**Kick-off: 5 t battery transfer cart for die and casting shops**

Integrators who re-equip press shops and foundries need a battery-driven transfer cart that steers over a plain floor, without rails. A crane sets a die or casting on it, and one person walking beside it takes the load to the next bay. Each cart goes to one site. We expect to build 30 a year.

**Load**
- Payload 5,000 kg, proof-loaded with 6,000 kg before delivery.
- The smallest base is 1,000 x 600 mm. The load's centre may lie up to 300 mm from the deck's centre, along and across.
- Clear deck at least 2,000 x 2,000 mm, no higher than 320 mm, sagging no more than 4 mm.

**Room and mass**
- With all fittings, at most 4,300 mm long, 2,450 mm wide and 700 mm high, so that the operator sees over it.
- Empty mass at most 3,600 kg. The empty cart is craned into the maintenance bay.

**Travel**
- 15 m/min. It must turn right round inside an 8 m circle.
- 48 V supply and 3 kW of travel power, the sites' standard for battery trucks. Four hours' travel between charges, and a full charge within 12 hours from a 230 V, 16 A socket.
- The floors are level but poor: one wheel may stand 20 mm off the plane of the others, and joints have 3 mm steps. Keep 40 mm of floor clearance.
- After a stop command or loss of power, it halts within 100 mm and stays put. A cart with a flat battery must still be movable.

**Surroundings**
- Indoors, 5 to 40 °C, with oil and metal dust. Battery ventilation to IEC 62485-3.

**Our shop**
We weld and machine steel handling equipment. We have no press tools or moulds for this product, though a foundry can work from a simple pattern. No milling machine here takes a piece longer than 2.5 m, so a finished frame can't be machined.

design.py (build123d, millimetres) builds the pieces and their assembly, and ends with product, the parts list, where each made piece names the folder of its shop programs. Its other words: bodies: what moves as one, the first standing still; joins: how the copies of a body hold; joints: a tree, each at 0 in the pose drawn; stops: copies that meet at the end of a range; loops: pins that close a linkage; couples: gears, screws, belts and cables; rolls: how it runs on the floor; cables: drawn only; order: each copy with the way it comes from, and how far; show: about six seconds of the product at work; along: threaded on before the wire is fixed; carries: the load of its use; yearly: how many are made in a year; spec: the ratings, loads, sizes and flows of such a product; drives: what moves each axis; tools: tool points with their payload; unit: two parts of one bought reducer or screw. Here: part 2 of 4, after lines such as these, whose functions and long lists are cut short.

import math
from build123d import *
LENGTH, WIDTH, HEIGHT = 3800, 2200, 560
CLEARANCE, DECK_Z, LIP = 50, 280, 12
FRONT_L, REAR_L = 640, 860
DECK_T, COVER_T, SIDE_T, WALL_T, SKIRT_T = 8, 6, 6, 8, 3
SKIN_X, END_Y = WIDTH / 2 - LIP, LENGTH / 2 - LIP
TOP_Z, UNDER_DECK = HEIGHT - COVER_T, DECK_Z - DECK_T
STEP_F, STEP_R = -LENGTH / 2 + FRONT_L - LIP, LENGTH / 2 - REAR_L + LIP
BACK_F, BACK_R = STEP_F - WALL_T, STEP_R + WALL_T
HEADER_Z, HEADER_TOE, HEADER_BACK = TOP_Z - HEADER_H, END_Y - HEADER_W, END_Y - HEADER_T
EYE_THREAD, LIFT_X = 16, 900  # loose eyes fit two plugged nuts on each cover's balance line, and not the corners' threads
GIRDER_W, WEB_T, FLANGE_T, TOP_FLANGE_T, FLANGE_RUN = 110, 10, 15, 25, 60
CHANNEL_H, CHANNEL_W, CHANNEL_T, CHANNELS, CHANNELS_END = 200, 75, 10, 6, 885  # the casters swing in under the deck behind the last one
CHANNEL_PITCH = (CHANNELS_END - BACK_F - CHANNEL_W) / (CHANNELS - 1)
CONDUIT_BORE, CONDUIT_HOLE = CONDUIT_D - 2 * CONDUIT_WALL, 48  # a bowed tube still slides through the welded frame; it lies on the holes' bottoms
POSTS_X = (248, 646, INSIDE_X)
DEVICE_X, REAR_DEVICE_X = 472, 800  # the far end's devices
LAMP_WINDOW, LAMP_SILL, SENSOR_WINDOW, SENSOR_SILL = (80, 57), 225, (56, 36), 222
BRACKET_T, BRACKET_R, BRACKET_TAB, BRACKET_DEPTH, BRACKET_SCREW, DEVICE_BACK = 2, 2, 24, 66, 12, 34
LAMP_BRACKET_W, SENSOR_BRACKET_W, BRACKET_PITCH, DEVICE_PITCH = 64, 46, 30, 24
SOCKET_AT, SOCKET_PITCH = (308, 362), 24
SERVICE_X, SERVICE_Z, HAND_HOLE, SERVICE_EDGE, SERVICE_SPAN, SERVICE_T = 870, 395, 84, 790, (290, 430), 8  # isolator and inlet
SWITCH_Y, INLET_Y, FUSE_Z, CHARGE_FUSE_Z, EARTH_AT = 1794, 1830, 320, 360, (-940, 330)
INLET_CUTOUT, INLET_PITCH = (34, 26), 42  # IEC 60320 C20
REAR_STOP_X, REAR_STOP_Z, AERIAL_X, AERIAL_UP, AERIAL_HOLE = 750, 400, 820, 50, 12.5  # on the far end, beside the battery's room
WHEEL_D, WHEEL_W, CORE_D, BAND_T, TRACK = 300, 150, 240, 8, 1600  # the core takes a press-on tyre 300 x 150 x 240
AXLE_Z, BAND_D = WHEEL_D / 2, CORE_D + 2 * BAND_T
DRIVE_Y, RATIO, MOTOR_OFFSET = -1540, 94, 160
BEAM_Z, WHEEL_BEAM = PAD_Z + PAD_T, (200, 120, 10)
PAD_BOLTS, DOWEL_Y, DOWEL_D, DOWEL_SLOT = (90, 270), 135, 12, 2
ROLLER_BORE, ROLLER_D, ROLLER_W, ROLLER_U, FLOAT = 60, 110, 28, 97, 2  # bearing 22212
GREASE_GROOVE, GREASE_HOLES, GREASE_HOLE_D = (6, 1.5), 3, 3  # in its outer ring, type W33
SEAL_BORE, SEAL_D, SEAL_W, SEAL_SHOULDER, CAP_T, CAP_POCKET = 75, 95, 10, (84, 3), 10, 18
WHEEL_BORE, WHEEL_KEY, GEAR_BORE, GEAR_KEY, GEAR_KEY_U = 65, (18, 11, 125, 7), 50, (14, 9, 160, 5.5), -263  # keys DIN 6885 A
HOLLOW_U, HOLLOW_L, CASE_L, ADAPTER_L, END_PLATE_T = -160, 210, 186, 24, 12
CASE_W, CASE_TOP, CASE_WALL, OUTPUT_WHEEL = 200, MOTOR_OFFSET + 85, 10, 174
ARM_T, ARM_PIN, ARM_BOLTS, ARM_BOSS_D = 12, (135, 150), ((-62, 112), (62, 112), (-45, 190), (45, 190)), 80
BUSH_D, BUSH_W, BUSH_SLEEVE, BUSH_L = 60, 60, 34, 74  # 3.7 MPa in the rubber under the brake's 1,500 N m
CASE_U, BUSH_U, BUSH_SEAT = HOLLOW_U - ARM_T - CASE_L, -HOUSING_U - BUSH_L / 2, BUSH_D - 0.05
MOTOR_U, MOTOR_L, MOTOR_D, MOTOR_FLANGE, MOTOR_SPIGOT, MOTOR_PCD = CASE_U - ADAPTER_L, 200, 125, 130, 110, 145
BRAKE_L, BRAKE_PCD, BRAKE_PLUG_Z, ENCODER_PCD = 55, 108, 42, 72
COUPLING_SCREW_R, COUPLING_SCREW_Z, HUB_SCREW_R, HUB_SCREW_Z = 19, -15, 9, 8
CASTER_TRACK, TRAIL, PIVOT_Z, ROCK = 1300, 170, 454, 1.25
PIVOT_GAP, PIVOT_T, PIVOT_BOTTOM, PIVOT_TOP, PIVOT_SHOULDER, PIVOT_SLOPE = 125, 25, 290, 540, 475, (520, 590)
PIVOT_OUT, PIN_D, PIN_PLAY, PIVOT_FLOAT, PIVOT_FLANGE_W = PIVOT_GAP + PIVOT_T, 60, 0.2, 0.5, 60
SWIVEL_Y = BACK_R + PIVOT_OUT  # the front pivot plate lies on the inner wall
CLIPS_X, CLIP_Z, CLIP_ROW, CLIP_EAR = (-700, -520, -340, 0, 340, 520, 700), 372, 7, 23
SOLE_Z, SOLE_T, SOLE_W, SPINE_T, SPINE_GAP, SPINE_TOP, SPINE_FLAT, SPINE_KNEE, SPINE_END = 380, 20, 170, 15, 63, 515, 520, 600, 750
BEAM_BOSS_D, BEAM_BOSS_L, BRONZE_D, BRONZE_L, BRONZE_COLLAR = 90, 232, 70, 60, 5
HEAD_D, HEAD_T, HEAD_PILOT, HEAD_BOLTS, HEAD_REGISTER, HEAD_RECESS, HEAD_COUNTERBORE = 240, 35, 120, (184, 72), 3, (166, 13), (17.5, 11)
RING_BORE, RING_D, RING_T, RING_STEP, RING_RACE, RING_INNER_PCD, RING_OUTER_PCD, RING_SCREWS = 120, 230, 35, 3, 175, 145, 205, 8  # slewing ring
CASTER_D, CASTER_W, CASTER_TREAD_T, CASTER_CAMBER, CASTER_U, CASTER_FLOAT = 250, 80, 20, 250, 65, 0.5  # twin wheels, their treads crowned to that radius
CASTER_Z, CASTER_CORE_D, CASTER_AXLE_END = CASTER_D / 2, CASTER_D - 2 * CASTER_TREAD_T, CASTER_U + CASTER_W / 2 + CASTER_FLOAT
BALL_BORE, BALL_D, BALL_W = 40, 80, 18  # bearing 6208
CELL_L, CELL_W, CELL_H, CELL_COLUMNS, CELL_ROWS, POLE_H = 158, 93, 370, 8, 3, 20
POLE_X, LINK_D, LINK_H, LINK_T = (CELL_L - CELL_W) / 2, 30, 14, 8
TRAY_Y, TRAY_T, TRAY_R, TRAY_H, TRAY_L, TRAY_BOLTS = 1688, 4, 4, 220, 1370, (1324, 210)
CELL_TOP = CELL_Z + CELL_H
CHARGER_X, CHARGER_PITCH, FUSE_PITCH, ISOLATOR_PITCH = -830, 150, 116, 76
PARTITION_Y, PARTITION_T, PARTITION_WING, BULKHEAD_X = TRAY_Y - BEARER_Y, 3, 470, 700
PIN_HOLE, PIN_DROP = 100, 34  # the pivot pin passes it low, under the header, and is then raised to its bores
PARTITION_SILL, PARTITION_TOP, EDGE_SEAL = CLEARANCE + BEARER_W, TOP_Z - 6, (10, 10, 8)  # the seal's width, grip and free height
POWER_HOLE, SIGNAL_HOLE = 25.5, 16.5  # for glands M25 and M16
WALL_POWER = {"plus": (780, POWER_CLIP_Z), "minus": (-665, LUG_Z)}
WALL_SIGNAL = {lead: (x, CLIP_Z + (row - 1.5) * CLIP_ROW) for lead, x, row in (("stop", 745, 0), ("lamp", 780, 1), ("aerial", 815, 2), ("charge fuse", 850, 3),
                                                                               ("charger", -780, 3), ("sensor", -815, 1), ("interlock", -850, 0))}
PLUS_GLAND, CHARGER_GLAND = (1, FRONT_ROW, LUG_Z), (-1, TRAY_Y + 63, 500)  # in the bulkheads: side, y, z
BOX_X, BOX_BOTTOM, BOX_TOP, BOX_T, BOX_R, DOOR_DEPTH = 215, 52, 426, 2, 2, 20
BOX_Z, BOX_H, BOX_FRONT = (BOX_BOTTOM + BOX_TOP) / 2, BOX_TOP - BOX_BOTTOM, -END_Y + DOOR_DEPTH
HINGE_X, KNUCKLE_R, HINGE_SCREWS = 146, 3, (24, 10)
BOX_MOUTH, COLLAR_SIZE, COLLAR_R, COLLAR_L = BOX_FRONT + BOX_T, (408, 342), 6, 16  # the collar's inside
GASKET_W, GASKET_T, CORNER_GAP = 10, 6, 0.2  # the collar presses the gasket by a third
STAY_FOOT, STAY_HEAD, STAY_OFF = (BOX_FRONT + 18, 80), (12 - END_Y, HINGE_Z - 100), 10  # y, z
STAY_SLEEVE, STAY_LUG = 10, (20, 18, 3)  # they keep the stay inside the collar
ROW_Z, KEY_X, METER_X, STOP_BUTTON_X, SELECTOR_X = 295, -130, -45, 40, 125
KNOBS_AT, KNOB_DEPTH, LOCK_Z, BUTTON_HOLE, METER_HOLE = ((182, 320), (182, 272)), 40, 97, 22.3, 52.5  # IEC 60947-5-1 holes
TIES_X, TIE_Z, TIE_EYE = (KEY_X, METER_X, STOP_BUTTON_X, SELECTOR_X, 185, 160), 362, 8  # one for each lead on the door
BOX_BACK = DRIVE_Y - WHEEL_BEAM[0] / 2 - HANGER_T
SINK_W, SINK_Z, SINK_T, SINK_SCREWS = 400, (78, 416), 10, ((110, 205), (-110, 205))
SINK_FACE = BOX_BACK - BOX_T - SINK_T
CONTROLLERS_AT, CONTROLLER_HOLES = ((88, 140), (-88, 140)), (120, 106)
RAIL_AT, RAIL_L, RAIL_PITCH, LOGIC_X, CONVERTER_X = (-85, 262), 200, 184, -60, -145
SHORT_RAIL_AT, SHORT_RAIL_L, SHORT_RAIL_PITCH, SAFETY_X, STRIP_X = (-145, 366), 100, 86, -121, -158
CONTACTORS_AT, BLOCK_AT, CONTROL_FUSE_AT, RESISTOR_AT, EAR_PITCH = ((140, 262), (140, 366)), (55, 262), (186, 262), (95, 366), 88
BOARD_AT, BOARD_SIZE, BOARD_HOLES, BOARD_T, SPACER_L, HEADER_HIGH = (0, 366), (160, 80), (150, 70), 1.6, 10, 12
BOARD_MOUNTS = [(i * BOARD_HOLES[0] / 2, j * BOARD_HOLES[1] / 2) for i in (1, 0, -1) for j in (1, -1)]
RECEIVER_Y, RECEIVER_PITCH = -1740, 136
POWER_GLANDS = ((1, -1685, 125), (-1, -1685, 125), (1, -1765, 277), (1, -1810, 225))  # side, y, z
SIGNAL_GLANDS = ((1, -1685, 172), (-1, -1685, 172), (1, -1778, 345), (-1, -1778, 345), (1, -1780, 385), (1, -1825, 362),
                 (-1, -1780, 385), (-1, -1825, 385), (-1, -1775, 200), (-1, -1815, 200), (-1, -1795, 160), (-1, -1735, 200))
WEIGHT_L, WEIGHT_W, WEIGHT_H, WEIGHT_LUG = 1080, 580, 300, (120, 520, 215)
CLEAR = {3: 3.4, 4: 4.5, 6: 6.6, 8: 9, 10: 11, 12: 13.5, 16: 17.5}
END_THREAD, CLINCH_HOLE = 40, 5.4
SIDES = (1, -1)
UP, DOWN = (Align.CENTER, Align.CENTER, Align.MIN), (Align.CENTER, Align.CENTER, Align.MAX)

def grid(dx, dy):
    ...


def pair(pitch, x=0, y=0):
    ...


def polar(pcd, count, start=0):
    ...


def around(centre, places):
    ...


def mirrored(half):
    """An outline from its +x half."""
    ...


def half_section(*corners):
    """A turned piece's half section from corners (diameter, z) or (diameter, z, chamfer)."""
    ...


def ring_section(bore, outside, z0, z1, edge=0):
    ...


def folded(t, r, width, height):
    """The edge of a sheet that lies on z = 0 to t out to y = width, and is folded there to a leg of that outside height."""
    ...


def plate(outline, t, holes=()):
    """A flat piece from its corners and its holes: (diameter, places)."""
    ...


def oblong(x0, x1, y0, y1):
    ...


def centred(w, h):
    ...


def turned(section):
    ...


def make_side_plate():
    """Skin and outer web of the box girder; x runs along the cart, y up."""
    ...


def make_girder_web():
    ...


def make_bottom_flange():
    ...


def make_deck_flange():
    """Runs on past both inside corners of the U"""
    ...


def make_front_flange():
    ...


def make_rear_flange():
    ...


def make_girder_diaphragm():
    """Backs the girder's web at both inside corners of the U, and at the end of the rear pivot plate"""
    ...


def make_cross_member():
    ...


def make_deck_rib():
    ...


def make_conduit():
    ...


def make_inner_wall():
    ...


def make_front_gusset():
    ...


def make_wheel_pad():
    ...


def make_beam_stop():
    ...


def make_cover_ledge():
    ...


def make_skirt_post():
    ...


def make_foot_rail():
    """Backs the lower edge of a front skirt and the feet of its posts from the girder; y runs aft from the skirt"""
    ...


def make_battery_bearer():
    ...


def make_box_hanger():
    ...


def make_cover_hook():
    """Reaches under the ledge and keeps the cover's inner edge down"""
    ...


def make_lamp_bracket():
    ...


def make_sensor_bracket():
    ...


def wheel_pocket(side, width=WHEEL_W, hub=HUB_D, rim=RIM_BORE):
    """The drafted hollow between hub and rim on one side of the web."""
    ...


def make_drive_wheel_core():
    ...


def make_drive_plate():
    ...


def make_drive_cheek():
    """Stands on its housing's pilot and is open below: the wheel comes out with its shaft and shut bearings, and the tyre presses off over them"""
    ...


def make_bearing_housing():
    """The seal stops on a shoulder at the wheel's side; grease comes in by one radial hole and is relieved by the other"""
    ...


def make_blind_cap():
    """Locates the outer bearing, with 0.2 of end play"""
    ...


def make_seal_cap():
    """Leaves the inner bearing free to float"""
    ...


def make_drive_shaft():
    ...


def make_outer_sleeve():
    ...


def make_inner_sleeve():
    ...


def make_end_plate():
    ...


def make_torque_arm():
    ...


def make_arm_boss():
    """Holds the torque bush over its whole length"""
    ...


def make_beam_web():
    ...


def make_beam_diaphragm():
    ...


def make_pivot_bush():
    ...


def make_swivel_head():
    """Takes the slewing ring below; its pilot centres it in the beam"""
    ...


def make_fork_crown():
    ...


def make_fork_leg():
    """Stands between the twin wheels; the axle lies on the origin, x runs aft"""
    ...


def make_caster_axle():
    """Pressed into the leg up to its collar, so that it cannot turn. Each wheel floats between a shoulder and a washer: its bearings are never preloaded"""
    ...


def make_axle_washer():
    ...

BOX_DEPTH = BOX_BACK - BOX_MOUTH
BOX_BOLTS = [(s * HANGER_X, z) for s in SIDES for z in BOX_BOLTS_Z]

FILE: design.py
def make_box_wrap():
    """Back and sides in one; x runs up the box, y across it, z toward the door"""
    with BuildPart() as piece:
        extrude(folded(BOX_T, BOX_R, BOX_X, BOX_DEPTH), BOX_H / 2 - BOX_T, both=True)
        mirror(about=Plane.XZ)
        with Locations(*[(z - BOX_Z, -x) for x, z in BOX_BOLTS]):
            Hole(CLEAR[8] / 2 + 0.5, BOX_T)
        with Locations(*[(z - BOX_Z, -x) for x, z in SINK_SCREWS]):
            Hole(CLEAR[4] / 2, BOX_T)
        for d, glands in ((POWER_HOLE, POWER_GLANDS), (SIGNAL_HOLE, SIGNAL_GLANDS)):
            for side, y, z in glands:
                with Locations(Plane.XZ.offset(side * BOX_X)), Locations((z - BOX_Z, BOX_BACK - y)):
                    Hole(d / 2, BOX_T)
        with Locations(Plane.XZ.offset(-BOX_X)), Locations((STAY_FOOT[1] - BOX_Z, BOX_BACK - STAY_FOOT[0])):
            Hole(CLEAR[4] / 2, BOX_T)
    return piece.part


BOX_HINGE_SCREWS, DOOR_HINGE_SCREWS = ([p for s in SIDES for p in pair(HINGE_SCREWS[0], s * HINGE_X, BOX_FRONT + way * HINGE_SCREWS[1])] for way in SIDES)
RECEIVER_SCREWS = pair(RECEIVER_PITCH, 0, RECEIVER_Y)


def make_box_top():
    return plate(oblong(-BOX_X, BOX_X, BOX_MOUTH, BOX_BACK), BOX_T, [(CLINCH_HOLE, BOX_HINGE_SCREWS + RECEIVER_SCREWS)])


def make_box_floor():
    return plate(oblong(-BOX_X, BOX_X, BOX_MOUTH, BOX_BACK), BOX_T)


def collar_outline(grow):
    """The collar's inside, grown by so much all round."""
    with BuildSketch() as outline:
        RectangleRounded(COLLAR_SIZE[0] + 2 * grow, COLLAR_SIZE[1] + 2 * grow, COLLAR_R + grow)
    return outline.sketch


def make_box_rim():
    """Closes the box's mouth round the collar; the lock's cam catches behind it"""
    with BuildPart() as piece:
        Box(2 * BOX_X, BOX_H, BOX_T, align=UP)
        extrude(collar_outline(BOX_T), BOX_T, mode=Mode.SUBTRACT)
    return piece.part


def make_box_collar():
    """Reaches into the door and bears on its gasket; water that gets past the door's edge runs down outside it. Its ends are butt-welded below"""
    with BuildPart() as piece:
        extrude(collar_outline(BOX_T), COLLAR_L)
        extrude(collar_outline(0), COLLAR_L, mode=Mode.SUBTRACT)
    return piece.part


BUTTONS_AT = [(KEY_X, ROW_Z), (STOP_BUTTON_X, ROW_Z), (SELECTOR_X, ROW_Z)]


def make_box_door():
    """A shallow pan with welded corners, face down: x runs to the left as seen from outside, y up from the door's middle."""
    bend = BOX_T + BOX_R
    w, h = BOX_X - bend - 1, BOX_H / 2 - bend - 1
    with BuildPart() as piece:
        for turn, reach, half in ((0, BOX_H / 2, w), (180, BOX_H / 2, w), (90, BOX_X, h), (270, BOX_X, h)):
            extrude(folded(BOX_T, BOX_R, reach, DOOR_DEPTH).rotate(Axis.Z, turn), half, both=True)
            with Locations(Rot(0, 0, turn) * Pos(0, reach - BOX_T / 2, bend)):
                Box(2 * (half + BOX_R + 1 - CORNER_GAP), BOX_T, DOOR_DEPTH - bend, align=UP)
        with Locations(*[(-x, z - BOX_Z) for x, z in (*BUTTONS_AT, *KNOBS_AT, (0, LOCK_Z))]):
            Hole(BUTTON_HOLE / 2, BOX_T)
        with Locations((-METER_X, ROW_Z - BOX_Z)):
            Hole(METER_HOLE / 2, BOX_T)
        with Locations(Plane.XZ.offset(-BOX_H / 2)), Locations(*[(x, y + END_Y) for x, y in DOOR_HINGE_SCREWS]):
            Hole(CLINCH_HOLE / 2, BOX_T)
    return piece.part


def make_stay_lug():
    """x runs aft from the door's inner face"""
    width, reach, t = STAY_LUG
    return plate(oblong(0, reach, -width / 2, width / 2), t, [(CLEAR[4], [(STAY_HEAD[0] + END_Y - BOX_T, 0)])])


CONTROLLER_SCREWS = [p for c in CONTROLLERS_AT for p in around(c, grid(*CONTROLLER_HOLES))]
EAR_SCREWS = [(x, z + s * EAR_PITCH / 2) for x, z in (*CONTACTORS_AT, BLOCK_AT, CONTROL_FUSE_AT, RESISTOR_AT) for s in SIDES]
RAIL_SCREWS, BOARD_SCREWS = pair(RAIL_PITCH, *RAIL_AT) + pair(SHORT_RAIL_PITCH, *SHORT_RAIL_AT), around(BOARD_AT, BOARD_MOUNTS)


def make_heat_sink_plate():
    return plate(oblong(-SINK_W / 2, SINK_W / 2, *SINK_Z), SINK_T, [(8, BOX_BOLTS), (4, [*CONTROLLER_SCREWS, *EAR_SCREWS, *RAIL_SCREWS, *SINK_SCREWS]), (3, BOARD_SCREWS)])


def make_stop_board():
    """The switches for brakes, second contactor and lamps"""
    return plate(centred(*BOARD_SIZE), BOARD_T, [(3.2, BOARD_MOUNTS)])


# ======================================================================== Bought: fasteners
def hexagon(across_flats, z=0):
    with BuildSketch(Plane.XY.offset(z)) as section:
        RegularPolygon(across_flats / 2, 6, major_radius=False)
    return section.sketch


def shank(d, length):
    return half_section((0, 0), (d, 0), (d, -length, min(0.6, 0.12 * d)), (0, -length))


def make_hex_bolt(d, length):
    flats, head = {8: (13, 5.3), 10: (16, 6.4), 12: (18, 7.5), 16: (24, 10)}[d]
    with BuildPart() as piece:
        extrude(hexagon(flats), head)
        revolve(shank(d, length))
    return piece.part


def make_cap_screw(d, length):
    head, key = {3: (5.5, 2.5), 4: (7, 3), 6: (10, 5), 8: (13, 6), 10: (16, 8)}[d]
    with BuildPart() as piece:
        revolve(half_section((0, 0), (head, 0), (head, d, 0.1 * d), (0, d)))
        revolve(shank(d, length))
        extrude(hexagon(key, d), -0.55 * d, mode=Mode.SUBTRACT)
    return piece.part


def make_button_screw(d, length):
    head, high, key = {3: (5.7, 1.65, 2), 4: (7.6, 2.2, 2.5), 6: (10.5, 3.3, 4)}[d]
    with BuildPart() as piece:
        with BuildSketch(Plane.XZ):
            with BuildLine():
                Polyline((0.22 * head, high), (0, high), (0, 0), (head / 2, 0), (head / 2, 0.15 * high))
                ThreePointArc((head / 2, 0.15 * high), (0.39 * head, 0.65 * high), (0.22 * head, high))
            make_face()
        revolve()
        revolve(shank(d, length))
        extrude(hexagon(key, high), -0.6 * high, mode=Mode.SUBTRACT)
    return piece.part


def make_set_screw(d, length):
    with BuildPart() as piece:
        revolve(shank(d, length))
        extrude(hexagon(d / 2), -0.4 * d, mode=Mode.SUBTRACT)
    return piece.part


def make_clinch_nut():
    return turned(half_section((4, -0.9), (CLINCH_HOLE, -0.9), (CLINCH_HOLE, 0), (7.9, 0), (7.9, 2), (4, 2)))


def make_clamp_nut():
    with BuildPart() as piece:
        extrude(hexagon(13), 6.8)
        revolve(half_section((8, 6.8), (12.2, 6.8), (10.4, 9.2), (8, 9.2)))
        Hole(4)
    return piece.part


def make_washer():
    return turned(ring_section(17, 30, 0, 3))


def make_shim():
    """Chosen to suit the gap between the welded pivot plates."""
    return turned(ring_section(PIN_D, 75, BEAM_BOSS_L / 2 + BRONZE_COLLAR, PIVOT_GAP - PIVOT_FLOAT))


def make_dowel():
    return turned(half_section((0, 0), (DOWEL_D, 0, 1.2), (DOWEL_D, 32, 1.2), (0, 32)))


def key(width, height, length, _):
    with BuildPart() as piece:
        with BuildSketch():
            SlotOverall(length, width)
        extrude(amount=height)
    return piece.part


def make_wheel_key():
    return key(*WHEEL_KEY)


def make_reducer_key():
    return key(*GEAR_KEY)


def make_lifting_nut():
    return panel_nut(EYE_THREAD, 24, 13)


def make_cover_plug():
    """Lies flush in the cover until an eye takes its place"""
    head = CLEAR[EYE_THREAD] - 0.3
    with BuildPart() as piece:
        revolve(ring_section(0, head, 0, COVER_T))
        revolve(shank(EYE_THREAD, 10))
        extrude(hexagon(5, COVER_T), -4, mode=Mode.SUBTRACT)
    return piece.part


def make_grease_nipple():
    with BuildPart() as piece:
        extrude(hexagon(7), 3)
        revolve(half_section((0, -5.5), (6, -5.5), (6, 0), (4.5, 0), (4.5, 7), (6.5, 8.5), (6.5, 10), (4, 12), (0, 12)))
    return piece.part


def make_relief_valve():
    with BuildPart() as piece:
        extrude(hexagon(8), 4)
        revolve(half_section((0, -5.5), (6, -5.5), (6, 7, 1), (0, 7)))
    return piece.part


def make_board_spacer():
    with BuildPart() as piece:
        extrude(hexagon(5.5), SPACER_L)
        revolve(shank(3, 5))
        with Locations((0, 0, SPACER_L)):
            Hole(1.5, 7)
    return piece.part


# ======================================================================== Bought: bearings, seals, tyres and caster wheels
def make_roller_outer_ring():
    """Its groove and holes lead the grease from the housing in between the rows of rollers."""
    w, (wide, deep) = ROLLER_W, GREASE_GROOVE
    with BuildPart() as piece:
        revolve(half_section((97, 0), (ROLLER_D, 0, 1), (ROLLER_D, w, 1), (97, w), (101, w - 10), (101, 10)))
        revolve(ring_section(ROLLER_D - 2 * deep, ROLLER_D, (w - wide) / 2, (w + wide) / 2), mode=Mode.SUBTRACT)
        with Locations(*[Plane((x, y, w / 2), z_dir=(x, y, 0)) for x, y in polar(ROLLER_D, GREASE_HOLES, 90)]):
            Hole(GREASE_HOLE_D / 2, 8)
    return piece.part


def make_roller_inner_ring():
    """With its two rows of rollers."""
    w = ROLLER_W
    return turned(half_section((ROLLER_BORE, 0, 1), (73, 0), (73, 2), (97.75, 2), (100.95, 10), (100.95, w - 10), (97.75, w - 2), (73, w - 2), (73, w), (ROLLER_BORE, w, 1)))


def make_slewing_inner_ring():
    """With its balls; it turns with the fork."""
    middle = RING_T / 2
    with BuildPart() as piece:
        revolve(half_section((RING_BORE, 0, 0.5), (RING_RACE - 2, 0), (RING_RACE - 2, middle - 8), (RING_RACE + 14, middle), (RING_RACE - 2, middle + 8),
                             (RING_RACE - 2, RING_T - RING_STEP), (RING_BORE, RING_T - RING_STEP, 0.5)))
        with Locations(*polar(RING_INNER_PCD, RING_SCREWS)):
            Hole(CLEAR[10] / 2)
    return piece.part


def make_slewing_outer_ring():
    middle = RING_T / 2
    with BuildPart() as piece:
        revolve(half_section((RING_RACE + 2, RING_STEP), (RING_D, RING_STEP, 0.5), (RING_D, RING_T, 0.5), (RING_RACE + 2, RING_T), (RING_RACE + 2, middle + 6.03),
                             (RING_RACE + 14.06, middle), (RING_RACE + 2, middle - 6.03)))
        with Locations(*polar(RING_OUTER_PCD, RING_SCREWS)):
            Hole(5)
        with Locations(Plane.YZ.offset(RING_D / 2 - 1)), Locations((0, middle)):
            Cylinder(3.5, 12, align=UP)  # grease nipple; each ring is fitted with it outboard, past the beam's end
    return piece.part


def make_ball_outer_ring():
    w = BALL_W / 2
    return turned(half_section((69, -w), (BALL_D, -w, 1), (BALL_D, w, 1), (69, w), (69, 4), (72.06, 0), (69, -4)))


def make_ball_inner_ring():
    """With its balls and seals."""
    w = BALL_W / 2
    return turned(half_section((BALL_BORE, -w, 1), (52, -w), (52, 1 - w), (68.9, 1 - w), (68.9, -4), (72, 0), (68.9, 4), (68.9, w - 1), (52, w - 1), (52, w), (BALL_BORE, w, 1)))


def make_tyre_band():
    """As pressed on: it is sold 0.4 under the core's size, and then holds 30 kN m"""
    return turned(ring_section(CORE_D, BAND_D, -WHEEL_W / 2, WHEEL_W / 2))


def make_tread():
    h = WHEEL_W / 2
    return turned(half_section((BAND_D, -h), (WHEEL_D - 10, 2 - h), (WHEEL_D, 7 - h), (WHEEL_D, h - 7), (WHEEL_D - 10, h - 2), (BAND_D, h)))


def make_caster_wheel_core():
    h, seat, tight = CASTER_W / 2, CASTER_W / 2 - BALL_W, BALL_D - 0.015  # N7
    with BuildPart() as piece:
        revolve(half_section((CASTER_CORE_D, -h), (CASTER_CORE_D, h), (tight, h, 1), (tight, seat), (BALL_D - 8, seat), (BALL_D - 8, -seat), (tight, -seat), (tight, -h, 1)))
        for side in SIDES:
            revolve(wheel_pocket(side, CASTER_W, BALL_D + 26, CASTER_CORE_D - 24), mode=Mode.SUBTRACT)
    return piece.part


def make_caster_tread():
    """The crown keeps the contact patch short, so that the caster swivels under load."""
    h, r = CASTER_W / 2, CASTER_D / 2
    shoulder = r - CASTER_CAMBER + math.sqrt(CASTER_CAMBER ** 2 - (h - 2) ** 2)
    with BuildPart() as piece:
        with BuildSketch(Plane.XZ):
            with BuildLine():
                Polyline((shoulder, h - 2), (CASTER_CORE_D / 2, h), (CASTER_CORE_D / 2, -h), (shoulder, 2 - h))
                ThreePointArc((shoulder, 2 - h), (r, 0), (shoulder, h - 2))
            make_face()
        revolve()
    return piece.part


def make_drive_seal():
    bore, w = SEAL_BORE, SEAL_W
    return turned(half_section((bore + 2, 0), (SEAL_D, 0), (SEAL_D, w), (SEAL_D - 4, w), (SEAL_D - 4, 2), (bore + 6, 2), (bore + 6, w - 2), (bore, w - 2), (bore, w - 4)))


def make_torque_bush():
    a, b = BUSH_W / 2, BUSH_L / 2
    return turned(half_section((16.2, -b), (BUSH_SLEEVE, -b), (BUSH_SLEEVE, -a), (BUSH_D, -a), (BUSH_D, a), (BUSH_SLEEVE, a), (BUSH_SLEEVE, b), (16.2, b)))


# ======================================================================== Bought: reducer, motor, brake, encoder
def make_reducer_case():
    """z runs outward from its inner face; the output lies on the origin and the input above it."""
    high, middle = CASE_TOP + CASE_W / 2, (0, (CASE_TOP - CASE_W / 2) / 2)
    with BuildPart() as piece:
        with BuildSketch():
            with Locations(middle):
                RectangleRounded(CASE_W, high, 66)
        extrude(amount=CASE_L)
        chamfer(piece.edges().group_by(Axis.Z)[0] + piece.edges().group_by(Axis.Z)[-1], 4)
        with BuildSketch(Plane.XY.offset(26)):
            with Locations(middle):
                RectangleRounded(CASE_W - 2 * CASE_WALL, high - 2 * CASE_WALL, 66 - CASE_WALL)
        extrude(amount=CASE_L - 52, mode=Mode.SUBTRACT)
        with Locations((0, 0, -6)):
            Cylinder(58, 6, align=UP)
        with Locations((0, 0, CASE_L)):
            Cylinder(58, 6, align=UP)
            with Locations(*ARM_BOLTS):
                Hole(6, 24)
        Hole(35.03)
        with BuildSketch():
            with Locations((0, MOTOR_OFFSET)):
                RectangleRounded(MOTOR_FLANGE, MOTOR_FLANGE, 10)
        extrude(amount=-ADAPTER_L)
        with Locations(Pos(0, MOTOR_OFFSET, -ADAPTER_L) * Rot(180, 0, 0)):
            Hole(20.03, 52)
            Cylinder(MOTOR_SPIGOT / 2, 6, align=DOWN, mode=Mode.SUBTRACT)
            with Locations(*polar(MOTOR_PCD, 4, 45)):
                Hole(4, 18)
        with Locations(Plane.YZ), Locations((MOTOR_OFFSET, -ADAPTER_L - COUPLING_SCREW_Z)):
            Hole(4)  # way to the coupling's set screw
        for side in SIDES:
            extrude(hexagon(19).moved(Plane((side * CASE_W / 2, 60, CASE_L / 2), z_dir=(side, 0, 0)).location), 7)  # oil plugs
    return piece.part


def make_reducer_output():
    """The hollow shaft with its wheel."""
    a, b = HOLLOW_U - HOLLOW_L - CASE_U, HOLLOW_U - CASE_U
    with BuildPart() as piece:
        revolve(half_section((GEAR_BORE, a, 1), (70, a), (70, 26.1), (84, 26.1), (84, 80), (OUTPUT_WHEEL, 80), (OUTPUT_WHEEL, 140), (84, 140), (84, CASE_L - 26.1), (70, CASE_L - 26.1),
                             (70, b), (GEAR_BORE, b, 1)))
        Box(GEAR_BORE / 2 + 3.8, GEAR_KEY[0], 2 * HOLLOW_L, align=(Align.MIN, Align.CENTER, Align.CENTER), mode=Mode.SUBTRACT)
    return piece.part


def make_reducer_input():
    wheel = 2 * MOTOR_OFFSET - OUTPUT_WHEEL - 0.2
    with BuildPart() as piece:
        revolve(half_section((22, -7), (40, -7), (40, -50.1), (48, -50.1), (48, -58), (32, -58), (32, -104), (wheel, -104), (wheel, -164), (0, -164), (0, -52), (22, -52)))
        with Locations((0, 0, -52)):
            Box(14, 6, 45, align=(Align.MIN, Align.CENTER, Align.MIN), mode=Mode.SUBTRACT)
        with Locations(Plane.YZ.offset(-20)), Locations((0, COUPLING_SCREW_Z)):
            Hole(2.5, 12)
    return piece.part


def make_motor_housing():
    """130 frame; z runs from the flange toward the tail."""
    with BuildPart() as piece:
        revolve(half_section((25.06, -5), (MOTOR_SPIGOT, -5, 0.5), (MOTOR_SPIGOT, 0), (MOTOR_D, 0), (MOTOR_D, MOTOR_L, 1), (25.06, MOTOR_L),
                             (25.06, MOTOR_L - 20), (112, MOTOR_L - 20), (112, 20), (25.06, 20)))
        with BuildSketch():
            RectangleRounded(MOTOR_FLANGE, MOTOR_FLANGE, 10)
            Circle(30, mode=Mode.SUBTRACT)
            with Locations(*polar(MOTOR_PCD, 4, 45)):
                Circle(CLEAR[8] / 2, mode=Mode.SUBTRACT)
        extrude(amount=12)
        for z in range(96, 176, 12):
            revolve(ring_section(MOTOR_D - 7, MOTOR_D + 2, z, z + 6), mode=Mode.SUBTRACT)  # cooling fins
        with Locations(Plane.YZ.offset(57)), Locations((0, 58)):
            Box(56, 60, 28, align=UP)  # terminal box and plug
            Cylinder(12, 40, align=UP)
        with Locations((0, 0, MOTOR_L)), Locations(*polar(BRAKE_PCD, 3, 60)):
            Hole(3, 14)
    return piece.part


def make_motor_stator():
    return turned(half_section((71, 45), (80, 45), (80, 28), (104, 28), (104, 45), (112, 45), (112, 155), (104, 155), (104, 172), (80, 172), (80, 155), (71, 155)))


def make_motor_rotor():
    tail = MOTOR_L + BRAKE_L + 26
    with BuildPart() as piece:
        revolve(half_section((0, -50), (22, -50, 1), (22, -5), (25, -5), (25, 20.1), (32, 20.1), (32, 45), (70, 45), (70, 155), (32, 155), (32, MOTOR_L - 20.1), (25, MOTOR_L - 20.1),
                             (25, MOTOR_L), (15, MOTOR_L), (15, MOTOR_L + 40), (12, MOTOR_L + 40), (12, tail, 0.5), (0, tail)))
        for z, length, reach, width in ((-46, 36, 13.5, 6), (MOTOR_L + 2, 18, 9.5, 5)):  # keys
            with Locations((0, 0, z)):
                Box(reach, width, length, align=(Align.MIN, Align.CENTER, Align.MIN))
    return piece.part


def make_brake_body():
    with BuildPart() as piece:
        revolve(half_section((96, 0), (MOTOR_D, 0), (MOTOR_D, 9), (119, 9), (119, 17), (MOTOR_D, 17), (MOTOR_D, BRAKE_L, 1.5), (32, BRAKE_L), (32, 9), (96, 9)))
        with Locations((-MOTOR_D / 2 - 28, 0, 20)):
            Box(60, 14, 6)  # hand release
        with Locations(Plane.YZ.offset(2 - MOTOR_D / 2)), Locations((0, BRAKE_PLUG_Z)):
            Cylinder(6, 6, align=DOWN)  # socket, on the open side behind the wheel beam
        with Locations(*polar(BRAKE_PCD, 3, 60)):
            Hole(CLEAR[6] / 2)
        with Locations((0, 0, BRAKE_L)), Locations(*polar(ENCODER_PCD, 2, 90)):
            Hole(1.5, 10)
    return piece.part


def make_brake_disc():
    with BuildPart() as piece:
        revolve(half_section((15, 0.1), (92, 0.1), (92, 8.9), (28, 8.9), (28, 22), (15, 22)))
        Box(9.8, 5, 22, align=(Align.MIN, Align.CENTER, Align.MIN), mode=Mode.SUBTRACT)
    return piece.part

def make_encoder_body():
    with BuildPart() as piece:
        revolve(half_section((20.06, 0), (58, 0), (58, 34, 1.5), (0, 34), (0, 28), (20.06, 28)))
        with BuildSketch():
            SlotOverall(ENCODER_PCD + 10, 12, rotation=90)
            Circle(25, mode=Mode.SUBTRACT)
            with Locations(*polar(ENCODER_PCD, 2, 90)):
                Circle(CLEAR[3] / 2, mode=Mode.SUBTRACT)
        extrude(amount=1.5)
        with Locations(Plane.YZ.offset(27)), Locations((0, 20)):
            Cylinder(6, 10, align=UP)  # plug
        with Locations(Plane.YZ.offset(-29)), Locations((0, HUB_SCREW_Z)):
            Hole(2.5, 22)  # way to the hub's set screw
    return piece.part


def make_encoder_hub():
    with BuildPart() as piece:
        revolve(ring_section(12, 20, 1, 27))
        with Locations(Plane.YZ.offset(-10)), Locations((0, HUB_SCREW_Z)):
            Hole(1.5, 6)
    return piece.part


# ======================================================================== Bought: battery and power
def make_cell():
    with BuildPart() as piece:
        Box(CELL_L - 0.6, CELL_W - 0.6, CELL_H, align=UP)
        chamfer(piece.edges().group_by(Axis.Z)[0], 3)
        with Locations((0, 0, CELL_H)):
            Cylinder(13, 12, align=UP)  # valve
            with Locations(*pair(2 * POLE_X)):
                Cylinder(11, POLE_H, align=UP)
        with Locations(*[(x, 0, CELL_H + POLE_H) for x, _ in pair(2 * POLE_X)]):
            Hole(4, 17)
    return piece.part


def connector_eyes(places):
    """Insulated eyes for the cells' poles, each with a well for its screw's head."""
    with BuildPart() as piece:
        with Locations(*places):
            Cylinder(LINK_D / 2, LINK_H, align=UP)
            with Locations((0, 0, LINK_H)):
                CounterBoreHole(4.2, 11, LINK_H - LINK_T)
    return piece.part


def make_cell_link():
    with BuildPart() as piece:
        add(connector_eyes(pair(CELL_W)))
        with Locations((0, 0, LINK_H / 2)):
            Cylinder(6, CELL_W - LINK_D + 4, rotation=(0, 90, 0))
    return piece.part


def make_cable_lug():
    with BuildPart() as piece:
        add(connector_eyes([(0, 0)]))
        with Locations((12, 0, LINK_H / 2)):
            Cylinder(6.5, 28, rotation=(0, 90, 0), align=UP)
    return piece.part


def make_terminal_bolt():
    """Its head and washer are moulded over, and close the eye's well."""
    well = LINK_H - LINK_T
    with BuildPart() as piece:
        Cylinder(10.8, well, align=UP)
        extrude(hexagon(17, well), 8)
        revolve(shank(8, 20))
    return piece.part


def make_earth_lug():
    with BuildPart() as piece:
        Cylinder(6, 2, align=UP)
        with Locations((0, 12, 0)):
            Box(6, 16, 2, align=UP)
        with Locations((0, 15, 3)):
            Cylinder(3, 10, rotation=(90, 0, 0))
        Hole(3.2)
    return piece.part


FOOT_T = 5


def eared_case(size, ears, holes, d, studs=()):
    """A unit in its case on a mounting foot, with terminal studs on its face."""
    with BuildPart() as piece:
        with BuildSketch():
            RectangleRounded(*size[:2], 4)
        extrude(amount=size[2])
        with BuildSketch():
            RectangleRounded(*ears, 3)
            with Locations(*holes):
                Circle(CLEAR[d] / 2, mode=Mode.SUBTRACT)
        extrude(amount=FOOT_T)
        for stud in studs:
            with Locations((*stud, size[2])):
                Cylinder(7, 8, align=UP)
    return piece.part


CONTROLLER_SIZE, CONTROLLER_STUDS = (150, 92, 46), ((-30, 25), (30, 25))
CONTACTOR_SIZE, CONTACTOR_STUDS = (60, 70, 58), ((15, 15), (-15, 15))
BLOCK_SIZE, BLOCK_STUDS = (44, 70, 30), ((0, 24), (11, 2), (-11, 2), (0, -22))  # in, two fused ways out, minus
CONTROL_FUSE_SIZE, RESISTOR_SIZE = (20, 64, 34), (16, 60, 16)
EAR_HOLES = [(0, s * EAR_PITCH / 2) for s in SIDES]
CHARGER_SIZE = (200, 186, 100)


def make_motor_controller():
    return eared_case(CONTROLLER_SIZE, (150, 118), grid(*CONTROLLER_HOLES), 4, CONTROLLER_STUDS)


def make_contactor():
    return eared_case(CONTACTOR_SIZE, (30, 100), EAR_HOLES, 4, CONTACTOR_STUDS)


def make_terminal_block():
    return eared_case(BLOCK_SIZE, (24, 100), EAR_HOLES, 4, BLOCK_STUDS)


def make_control_fuse():
    return eared_case(CONTROL_FUSE_SIZE, (16, 100), EAR_HOLES, 4)


def make_precharge_resistor():
    return eared_case(RESISTOR_SIZE, (12, 100), EAR_HOLES, 4)


def make_fuse():
    return eared_case((98, 44, 36), (132, 24), pair(FUSE_PITCH), 6)


def make_isolator():
    with BuildPart() as piece:
        add(eared_case((60, 68, 44), (92, 30), pair(ISOLATOR_PITCH), 6))
        with Locations((0, 0, 44)):
            Cylinder(24, 8, align=UP)
            Box(12, 52, 26, align=UP)
    return piece.part


def make_charger():
    with BuildPart() as piece:
        add(eared_case(CHARGER_SIZE, (180, 228), grid(CHARGER_PITCH, TRAY_BOLTS[1]), 6))
        with Locations((0, 0, CHARGER_SIZE[2])), GridLocations(0, 18, 1, 9):
            Box(CHARGER_SIZE[0], 10, 24, mode=Mode.SUBTRACT)  # cooling fins
    return piece.part


def make_receiver():
    with BuildPart() as piece:
        add(eared_case((120, 80, 40), (150, 30), pair(RECEIVER_PITCH), 4))
        with Locations(Plane.YZ.offset(-60)), Locations((25, 22)):
            Cylinder(5, 10, align=DOWN)  # socket for the aerial's lead
    return piece.part


def make_aerial():
    """A flat puck, no prouder than the cover's lip"""
    return turned(half_section((0, -18), (12, -18), (12, 0), (70, 0), (70, 5), (56, LIP), (0, LIP)))


def make_aerial_nut():
    return panel_nut(12, 17, 4)


def rail_section():
    """IEC 60715 top-hat rail, 35 x 7.5."""
    with BuildSketch(Plane.YZ) as section:
        Polygon(*mirrored([(13.5, 0), (13.5, 6.5), (17.5, 6.5), (17.5, 7.5), (12.5, 7.5), (12.5, 1)]), align=None)
    return section.sketch


def rail(length, pitch):
    with BuildPart() as piece:
        extrude(rail_section(), length / 2, both=True)
        with Locations(*pair(pitch)):
            Hole(CLEAR[4] / 2)
    return piece.part


def make_rail():
    return rail(RAIL_L, RAIL_PITCH)


def make_short_rail():
    return rail(SHORT_RAIL_L, SHORT_RAIL_PITCH)


def rail_unit(width, depth):
    with BuildPart() as piece:
        with BuildSketch(Plane.YZ):
            Polygon(*mirrored([(17.5, 7.5), (17.5, 6.5), (16.9, 6.5), (16.9, 5.5), (17.6, 3), (19, 3), (19, 18), (21, 18), (21, 3), (45, 3), (45, depth - 14), (24, depth - 14), (24, depth)]), align=None)
        extrude(amount=width / 2, both=True)
    return piece.part


LOGIC_SIZE, CONVERTER_SIZE, SAFETY_SIZE, STRIP_SIZE = (110, 62), (44, 100), (22.5, 100), (48, 50)


def make_logic_unit():
    return rail_unit(*LOGIC_SIZE)


def make_converter():
    return rail_unit(*CONVERTER_SIZE)


def make_safety_relay():
    return rail_unit(*SAFETY_SIZE)


def make_terminal_strip():
    return rail_unit(*STRIP_SIZE)


def gland(thread, flats, bore, high):
    with BuildPart() as piece:
        revolve(half_section((0, -9), (thread, -9), (thread, 7), (flats, 7), (flats, high, 3), (0, high)))
        extrude(hexagon(flats), 4)
        Hole(bore / 2)
    return piece.part


def panel_nut(thread, flats, high):
    with BuildPart() as piece:
        extrude(hexagon(flats), high)
        Hole(thread / 2)
    return piece.part


def make_power_gland():
    return gland(25, 29, 13.4, 26)


def make_signal_gland():
    return gland(16, 20, 6.4, 22)


def make_power_gland_nut():
    return panel_nut(25, 32, 6)


def make_signal_gland_nut():
    return panel_nut(16, 22, 5)


def make_blind_grommet():
    return turned(half_section((0, 0), (PIN_HOLE - 8, 0), (PIN_HOLE - 8, -7), (PIN_HOLE + 1, -7, 1), (PIN_HOLE + 1, 0), (PIN_HOLE + 8, 0), (PIN_HOLE + 8, 3, 1), (0, 3)))


def partition_outline(grow):
    """The top edges of the battery's wall and bulkheads, grown by so much on each side."""
    with BuildSketch() as outline:
        Polygon(*oblong(-BULKHEAD_X - PARTITION_T - grow, BULKHEAD_X + PARTITION_T + grow, PARTITION_Y - grow, HEADER_BACK), align=None)
        Polygon(*oblong(grow - BULKHEAD_X, BULKHEAD_X - grow, PARTITION_Y + PARTITION_T + grow, HEADER_BACK), align=None, mode=Mode.SUBTRACT)
    return outline.sketch


def make_edge_seal():
    """At its free height; the cover presses it by a quarter"""
    width, grip, high = EDGE_SEAL
    with BuildPart() as piece:
        extrude(partition_outline((width - PARTITION_T) / 2), high)
        extrude(partition_outline((width - PARTITION_T) / 2), -grip)
        extrude(partition_outline(-0.1), -grip, mode=Mode.SUBTRACT)
    return piece.part


def make_door_gasket():
    """At its free thickness"""
    with BuildPart() as piece:
        extrude(collar_outline((BOX_T + GASKET_W) / 2), GASKET_T)
        extrude(collar_outline((BOX_T - GASKET_W) / 2), GASKET_T, mode=Mode.SUBTRACT)
    return piece.part


def make_tie_mount():
    with BuildPart() as piece:
        Box(19, 19, 4.5, align=UP)
        with Locations((0, 0, TIE_EYE)):
            Cylinder(4, 4, rotation=(90, 0, 0))
            Cylinder(2.6, 4, rotation=(90, 0, 0), mode=Mode.SUBTRACT)
    return piece.part


def make_cable_bush():
    return turned(half_section((30, -20), (CONDUIT_BORE + 1, -20, 1), (CONDUIT_BORE + 1, 0), (44, 0), (44, 3), (30, 3, 1.5)))


def clip(wide, high):
    half, ear = wide / 2 + 2, CLIP_EAR + 8
    with BuildPart() as piece:
        with BuildSketch(Plane.YZ):
            Polygon((-half, 0), (ear, 0), (ear, FOOT_T), (half, FOOT_T), (half, high + 5), (-half, high + 5), align=None)
            with Locations((0, high / 2 + 2.5)):
                SlotOverall(wide, high, mode=Mode.SUBTRACT)
        extrude(amount=7, both=True)
        with Locations((0, CLIP_EAR)):
            Hole(CLEAR[6] / 2)
    return piece.part


def make_cable_clip():
    return clip(4 * CLIP_ROW, 7)


def make_power_clip():
    return clip(13, 12)


def make_bundle_clip():
    return clip(28, 27)


# ======================================================================== Bought: what the operator sees
def make_alarm_lamp():
    with BuildPart() as piece:
        revolve(half_section((0, 0), (52, 0), (52, 10), (48, 10), (45, 44), (0, 44)))
        fillet(piece.edges().group_by(Axis.Z)[-1], 6)
        with Locations(*pair(DEVICE_PITCH)):
            Hole(2, 9)
    return piece.part


def make_obstacle_sensor():
    with BuildPart() as piece:
        Box(40, 48, 24, align=UP)
        chamfer(piece.edges().filter_by(Axis.Y).group_by(Axis.Z)[-1], 2)
        with Locations(Plane.XZ.offset(24)), Locations(*pair(18, 0, 13)):
            Hole(7, 1)  # lenses
        with Locations(*pair(DEVICE_PITCH)):
            Hole(2, 9)
    return piece.part


SOCKET_THREAD, SOCKET_BORE, SOCKET_FLOOR, SOCKET_PROUD, PLUG_SPAN = 22, 17, 8, 16, (6, 24)


def make_pendant_socket():
    flange, body = 32, 20
    with BuildPart() as piece:
        with BuildSketch():
            RectangleRounded(flange, flange, 4)
            with Locations(*grid(SOCKET_PITCH, SOCKET_PITCH)):
                Circle(CLEAR[3] / 2, mode=Mode.SUBTRACT)
        extrude(amount=3)
        revolve(half_section((0, -22), (body, -22), (body, 0), (SOCKET_THREAD, 0), (SOCKET_THREAD, SOCKET_PROUD, 0.5), (SOCKET_BORE, SOCKET_PROUD),
                             (SOCKET_BORE, SOCKET_FLOOR), (0, SOCKET_FLOOR)))
    return piece.part


def make_bridging_plug():
    """Shuts the socket, and both channels of the stop chain, while no pendant is plugged in."""
    (foot, top), insert = PLUG_SPAN, SOCKET_BORE - 0.2
    return turned(half_section((0, SOCKET_FLOOR), (insert, SOCKET_FLOOR, 0.5), (insert, SOCKET_PROUD), (SOCKET_THREAD, SOCKET_PROUD), (SOCKET_THREAD, foot), (25, foot, 0.5),
                               (25, top, 1), (19, top), (19, top - 4), (0, top - 4)))


def make_charging_inlet():
    """IEC 60320 C20, with its three blades."""
    with BuildPart() as piece:
        with BuildSketch():
            RectangleRounded(53, 32, 4)
            with Locations(*pair(INLET_PITCH)):
                Circle(CLEAR[3] / 2, mode=Mode.SUBTRACT)
        extrude(amount=3)
        with BuildSketch():
            RectangleRounded(INLET_CUTOUT[0] - 1, INLET_CUTOUT[1] - 1, 4)
        extrude(amount=-30)
        with BuildSketch(Plane.XY.offset(3)):
            RectangleRounded(29, 21, 4)
            with Locations((0, 4), *pair(13, 0, -4)):
                Rectangle(5, 2, mode=Mode.SUBTRACT)
        extrude(amount=-21, mode=Mode.SUBTRACT)
    return piece.part


def operator(*front):
    """The head of a 22 mm control, with its threaded neck behind the door."""
    return turned(half_section((0, -14), (22, -14), (22, 0), *front))


def make_contact_block():
    with BuildPart() as piece:
        with BuildSketch():
            RectangleRounded(30, 40, 3)
        extrude(amount=-42)
        Hole(11, 14)
    return piece.part


def make_stop_button_base():
    return operator((30, 0), (30, 10, 1.5), (22, 10), (22, 17), (0, 17))


def make_stop_button_mushroom():
    with BuildPart() as piece:
        revolve(half_section((0, 17), (28, 17), (40, 23), (40, 33), (0, 33)))
        fillet(piece.edges().group_by(Axis.Z)[-1], 5)
    return piece.part


def make_key_switch():
    with BuildPart() as piece:
        add(operator((30, 0), (30, 9, 1.5), (22, 9), (22, 18, 1), (0, 18)))
        with Locations((0, 0, 18)):
            Box(2, 8, 16, align=DOWN, mode=Mode.SUBTRACT)
    return piece.part


KEY_HOLE_Z, KEY_HOLE_R, KEY_RING_R, KEY_RING_WIRE = 39, 2.5, 10, 1.2


def make_switch_key():
    with BuildPart() as piece:
        with BuildSketch(Plane.YZ):
            with Locations((0, 2)):
                Rectangle(8, 24, align=(Align.CENTER, Align.MIN))
            with Locations((0, 33)):
                Circle(12)
            with Locations((0, KEY_HOLE_Z)):
                Circle(KEY_HOLE_R, mode=Mode.SUBTRACT)
        extrude(amount=1, both=True)
    return piece.part


def make_key_ring():
    with BuildPart() as piece:
        Torus(KEY_RING_R, KEY_RING_WIRE / 2)
    return piece.part


def make_selector():
    with BuildPart() as piece:
        add(operator((30, 0), (30, 9, 1.5), (24, 9), (24, 13), (0, 13)))
        with Locations((0, 0, 13)):
            Box(7, 24, 14, align=UP)
    return piece.part


def make_speed_knob():
    """With the potentiometer's body and terminals behind the neck."""
    return turned(half_section((0, -KNOB_DEPTH), (20, -KNOB_DEPTH, 1), (20, -14), (22, -14), (22, 0), (28, 0), (28, 5, 1), (23, 5), (21, 26), (17, 26), (17, 24), (0, 24)))


def make_knob_cap():
    return turned(half_section((0, 24), (17, 24), (17, 28, 1), (0, 28)))


def make_charge_meter():
    return turned(half_section((0, -40), (52, -40), (52, 0), (59, 0), (59, 7, 2), (48, 7), (46, 4), (0, 4)))


def make_meter_nut():
    return turned(ring_section(52, 64, 0, 8, 0.5))


def make_door_lock():
    with BuildPart() as piece:
        with BuildSketch():
            RectangleRounded(90, 34, 3)
        extrude(amount=4)
        with Locations((-22, 0, 4)):
            Box(30, 18, 4, mode=Mode.SUBTRACT)
        Cylinder(11, 17, align=DOWN)
        Hole(6.03)
    return piece.part


CAM_Z = -DOOR_DEPTH - BOX_T - 0.7  # the cam clears the rim by more than two folds stray


def make_lock_spindle():
    with BuildPart() as piece:
        revolve(half_section((0, CAM_Z), (15, CAM_Z), (15, -17.1), (12, -17.1), (12, 4.1), (22, 4.1), (22, 8, 1), (0, 8)))
        with Locations((8, 0, 6)):
            Box(44, 9, 6, align=UP)
        with Locations((0, 0, CAM_Z)):
            Box(8, 8, 3, align=DOWN)
        with Locations((0, 0, CAM_Z - 3)):
            Hole(2, 9)
    return piece.part


def make_lock_cam():
    with BuildPart() as piece:
        with BuildSketch(Plane.XY.offset(CAM_Z)):
            with Locations((0, -14)):
                SlotOverall(46, 18, rotation=90)
            Rectangle(8, 8, mode=Mode.SUBTRACT)
        extrude(amount=-2)
        with Locations((0, 0, CAM_Z - 2)):
            Cylinder(8, 2, align=DOWN)
            Box(8, 8, 1, align=DOWN, mode=Mode.SUBTRACT)
        Hole(CLEAR[4] / 2)
    return piece.part


def make_ring_nut():
    return panel_nut(22, 27, 5)


def hinge_leaf(side, knuckles):
    """The hinge line is the x axis; the leaf lies toward +y or -y."""
    with BuildPart() as piece:
        with Locations((0, side * 10, -KNUCKLE_R)):
            Box(40, 13.6, 2, align=UP)
        for x, length in knuckles:
            with Locations((x, 0, 0)):
                Cylinder(KNUCKLE_R, length, rotation=(0, 90, 0))
            with Locations((x, side * 2.5, -KNUCKLE_R)):
                Box(length, 3, 1.9, align=UP)
        with Locations(*pair(HINGE_SCREWS[0], 0, side * HINGE_SCREWS[1])):
            Hole(CLEAR[4] / 2)
        Cylinder(1.5 if side > 0 else 1.55, 40, rotation=(0, 90, 0), mode=Mode.ADD if side > 0 else Mode.SUBTRACT)
    return piece.part


def make_fixed_leaf():
    return hinge_leaf(1, ((-14, 12), (14, 12)))


def make_door_leaf():
    return hinge_leaf(-1, ((0, 15.8),))


def stay_link(section):
    """The eye lies on the origin, along x."""
    with BuildPart() as piece:
        revolve(section)
        Cylinder(6, 8, rotation=(0, 90, 0))
        Cylinder(3.05, 8, rotation=(0, 90, 0), mode=Mode.SUBTRACT)
    return piece.part


def make_stay_tube():
    return stay_link(half_section((0, 4), (6, 4), (6, 8), (12, 8), (12, 215), (6.1, 215), (6.1, 12), (0, 12)))


def make_stay_rod():
    return stay_link(half_section((0, 4), (6, 4), (6, 230), (0, 230)))


def make_stay_stud():
    a, b = STAY_OFF - 4.1, STAY_OFF + 4.1
    return turned(half_section((4, 0), (10, 0), (10, a), (6, a), (6, b), (10, b), (10, b + 2), (0, b + 2), (0, 10), (4, 10)))


def make_stay_sleeve():
    return turned(ring_section(CLEAR[4], 10, 0, STAY_SLEEVE))


def make_test_weight():
    reach, width, high = WEIGHT_LUG
    with BuildPart() as piece:
        Box(WEIGHT_W, WEIGHT_L, WEIGHT_H, align=UP)
        with Locations((0, 0, WEIGHT_H)):
            Box(width, WEIGHT_L + 2 * reach, high, align=DOWN)
        chamfer([e for e in piece.edges().filter_by(Axis.Z) if abs(e.center().X) > width / 2 + 1 or abs(e.center().Y) > WEIGHT_L / 2 + 1], 8)
    return piece.part


# ======================================================================== Places
def at(origin, z=(0, 0, 1), x=(1, 0, 0)):
    return Plane(origin, x, z).location


def across(x, y=0, z=0, way=1):
    """The piece's z points across the cart, its y up."""
    return at((x, y, z), (way, 0, 0), (0, way, 0))


def along(x, y, z=0, way=-1):
    """The piece's z points along the cart, its y up."""
    return at((x, y, z), (0, way, 0), (-way, 0, 0))


def axle(u=0, way=1):
    return across(u, 0, AXLE_Z, way)


HALF_TURN, FLIP = Rot(0, 0, 180), Rot(180, 0, 0)
ENDS, FLIPS = (Location(), HALF_TURN), (Location(), FLIP)
FRONT = along(0, -END_Y)
REAR = HALF_TURN * FRONT
CHANNELS_Y = [BACK_F + k * CHANNEL_PITCH for k in range(CHANNELS)]
POSTS = [end * at((s * x, SKIRT_T - END_Y, (HEADER_Z + CLEARANCE) / 2), (0, 0, s * way), (s * way, 0, 0)) for end in ENDS for s in SIDES for x, way in zip(POSTS_X, (1, 1, -1))]
LAMPS = [FRONT * Pos(-DEVICE_X, LAMP_SILL), REAR * Pos(-REAR_DEVICE_X, LAMP_SILL)]
SENSORS = [FRONT * Pos(DEVICE_X, SENSOR_SILL), REAR * Pos(REAR_DEVICE_X, SENSOR_SILL)]
ON_BRACKET, ON_SHELF = at((0, BRACKET_R + BRACKET_T, BRACKET_T - BRACKET_DEPTH), (0, -1, 0)), at((0, BRACKET_R + BRACKET_T, -DEVICE_BACK), (0, 1, 0))
DRIVES = [Pos(TRACK / 2, DRIVE_Y), Pos(-TRACK / 2, DRIVE_Y) * HALF_TURN]  # left, right
MOTORS = [unit * across(MOTOR_U, 0, AXLE_Z + MOTOR_OFFSET, -1) * turn for unit, turn in zip(DRIVES, ENDS)]
ROLLERS = [unit * place for unit in DRIVES for place in (axle(ROLLER_U), axle(-ROLLER_U - FLOAT, -1))]
SHAFT_FACES = [unit * place for unit in DRIVES for place in (axle(ROLLER_U + ROLLER_W), axle(HOLLOW_U - HOLLOW_L, -1))]
TORQUE_BOLTS = [unit * across(BUSH_U - BUSH_L / 2, ARM_PIN[0], AXLE_Z + ARM_PIN[1], -1) for unit in DRIVES]
PAD_SEATS = [unit * Pos(x, y, BEAM_Z) for unit in DRIVES for x, y in grid(*PAD_BOLTS)]
SWIVELS = [Pos(s * CASTER_TRACK / 2, SWIVEL_Y) for s in SIDES]
CASTERS = [swivel * across(0, TRAIL, CASTER_Z) for swivel in SWIVELS]
TWINS = [swivel * across(way * CASTER_U, TRAIL, CASTER_Z, way) for swivel, s in zip(SWIVELS, SIDES) for way in (s, -s)]  # each caster's outer wheel, then its inner
BALLS = [wheel * Pos(0, 0, s * (CASTER_W - BALL_W) / 2) for wheel in TWINS for s in SIDES]
AXLE_ENDS = [wheel * Pos(0, 0, CASTER_AXLE_END - CASTER_U) for wheel in TWINS]
HEAD_SEATS = [swivel * Pos(x, y, SOLE_Z + SOLE_T) for swivel in SWIVELS for x, y in grid(*HEAD_BOLTS)]
PIVOT, PIVOT_BACK = along(0, SWIVEL_Y, PIVOT_Z, 1), SWIVEL_Y + PIVOT_OUT
DIAPHRAGMS = ((STEP_F, 0), (BACK_R, 0), (PIVOT_BACK - (PIVOT_T - WALL_T) / 2, (TOP_Z - TOP_FLANGE_T) - (UNDER_DECK - FLANGE_T)))  # the last hangs under the rear flange
CELLS = [((i - (CELL_COLUMNS - 1) / 2) * CELL_L, TRAY_Y + (j - 1) * CELL_W) for j in range(CELL_ROWS) for i in range(CELL_COLUMNS)]
END_POLE, POLE_Z = CELLS[-1][0] + POLE_X, CELL_TOP + POLE_H
SINK, BOARD = along(0, SINK_FACE), along(BOARD_AT[0], SINK_FACE - SPACER_L, BOARD_AT[1])
LOCK, KEY, REAR_STOP = FRONT * Pos(0, LOCK_Z), FRONT * Pos(KEY_X, ROW_Z), REAR * Pos(-REAR_STOP_X, REAR_STOP_Z)
STOP_BUTTONS, AERIAL = (FRONT * Pos(STOP_BUTTON_X, ROW_Z), REAR_STOP), along(AERIAL_X, END_Y, HEADER_Z + AERIAL_UP, 1)
KEY_RING_DROP = KEY_RING_R + KEY_HOLE_R - KEY_RING_WIRE / 2 - 0.06
LIFT_SEATS = [Pos(s * LIFT_X, way * (LENGTH - length) / 2, TOP_Z) for way, length in ((-1, FRONT_L), (1, REAR_L)) for s in SIDES]
INLET, EARTH = along(-SERVICE_X, INLET_Y, SERVICE_Z, 1), along(EARTH_AT[0], INLET_Y - SERVICE_T, EARTH_AT[1])
BULKHEAD_FACE = BULKHEAD_X + PARTITION_T
POWER_SEATS = [*[along(x, PARTITION_Y, z) for x, z in WALL_POWER.values()], across(BULKHEAD_FACE, *PLUS_GLAND[1:])]
SIGNAL_SEATS = [*[along(x, PARTITION_Y, z) for x, z in WALL_SIGNAL.values()], across(-BULKHEAD_FACE, *CHARGER_GLAND[1:], -1)]
STAY_X = BOX_T + STAY_SLEEVE + STAY_OFF - BOX_X
STAY_WAY = Vector(0, *STAY_HEAD) - Vector(0, *STAY_FOOT)

if __name__ == "__main__":
    side_plate, girder_web, bottom_flange, deck_flange = make_side_plate(), make_girder_web(), make_bottom_flange(), make_deck_flange()
    front_flange, rear_flange, girder_diaphragm, cross_member = make_front_flange(), make_rear_flange(), make_girder_diaphragm(), make_cross_member()
    deck_rib, conduit, inner_wall, front_gusset = make_deck_rib(), make_conduit(), make_inner_wall(), make_front_gusset()
    wheel_pad, foot_rail, beam_stop, cover_ledge = make_wheel_pad(), make_foot_rail(), make_beam_stop(), make_cover_ledge()
    skirt_post, battery_bearer, box_hanger, cover_hook = make_skirt_post(), make_battery_bearer(), make_box_hanger(), make_cover_hook()
    lamp_bracket, sensor_bracket, alarm_lamp, obstacle_sensor = make_lamp_bracket(), make_sensor_bracket(), make_alarm_lamp(), make_obstacle_sensor()
    drive_plate, drive_cheek, bearing_housing, blind_cap, seal_cap = make_drive_plate(), make_drive_cheek(), make_bearing_housing(), make_blind_cap(), make_seal_cap()
    drive_shaft, outer_sleeve, inner_sleeve, end_plate = make_drive_shaft(), make_outer_sleeve(), make_inner_sleeve(), make_end_plate()
    drive_wheel_core, caster_wheel_core, tread, wheel_key, reducer_key = make_drive_wheel_core(), make_caster_wheel_core(), make_tread(), make_wheel_key(), make_reducer_key()
    roller_outer_ring, roller_inner_ring, drive_seal, grease_nipple = make_roller_outer_ring(), make_roller_inner_ring(), make_drive_seal(), make_grease_nipple()
    reducer_case, reducer_output, reducer_input = make_reducer_case(), make_reducer_output(), make_reducer_input()
    torque_arm, torque_bush, arm_boss, relief_valve = make_torque_arm(), make_torque_bush(), make_arm_boss(), make_relief_valve()
    motor_housing, motor_stator, motor_rotor = make_motor_housing(), make_motor_stator(), make_motor_rotor()
    brake_body, brake_disc, encoder_body, encoder_hub = make_brake_body(), make_brake_disc(), make_encoder_body(), make_encoder_hub()
    beam_web, beam_diaphragm, pivot_bush, swivel_head = make_beam_web(), make_beam_diaphragm(), make_pivot_bush(), make_swivel_head()
    fork_crown, fork_leg, caster_axle, axle_washer, caster_tread = make_fork_crown(), make_fork_leg(), make_caster_axle(), make_axle_washer(), make_caster_tread()
    slewing_inner_ring, slewing_outer_ring, ball_inner_ring, ball_outer_ring = make_slewing_inner_ring(), make_slewing_outer_ring(), make_ball_inner_ring(), make_ball_outer_ring()
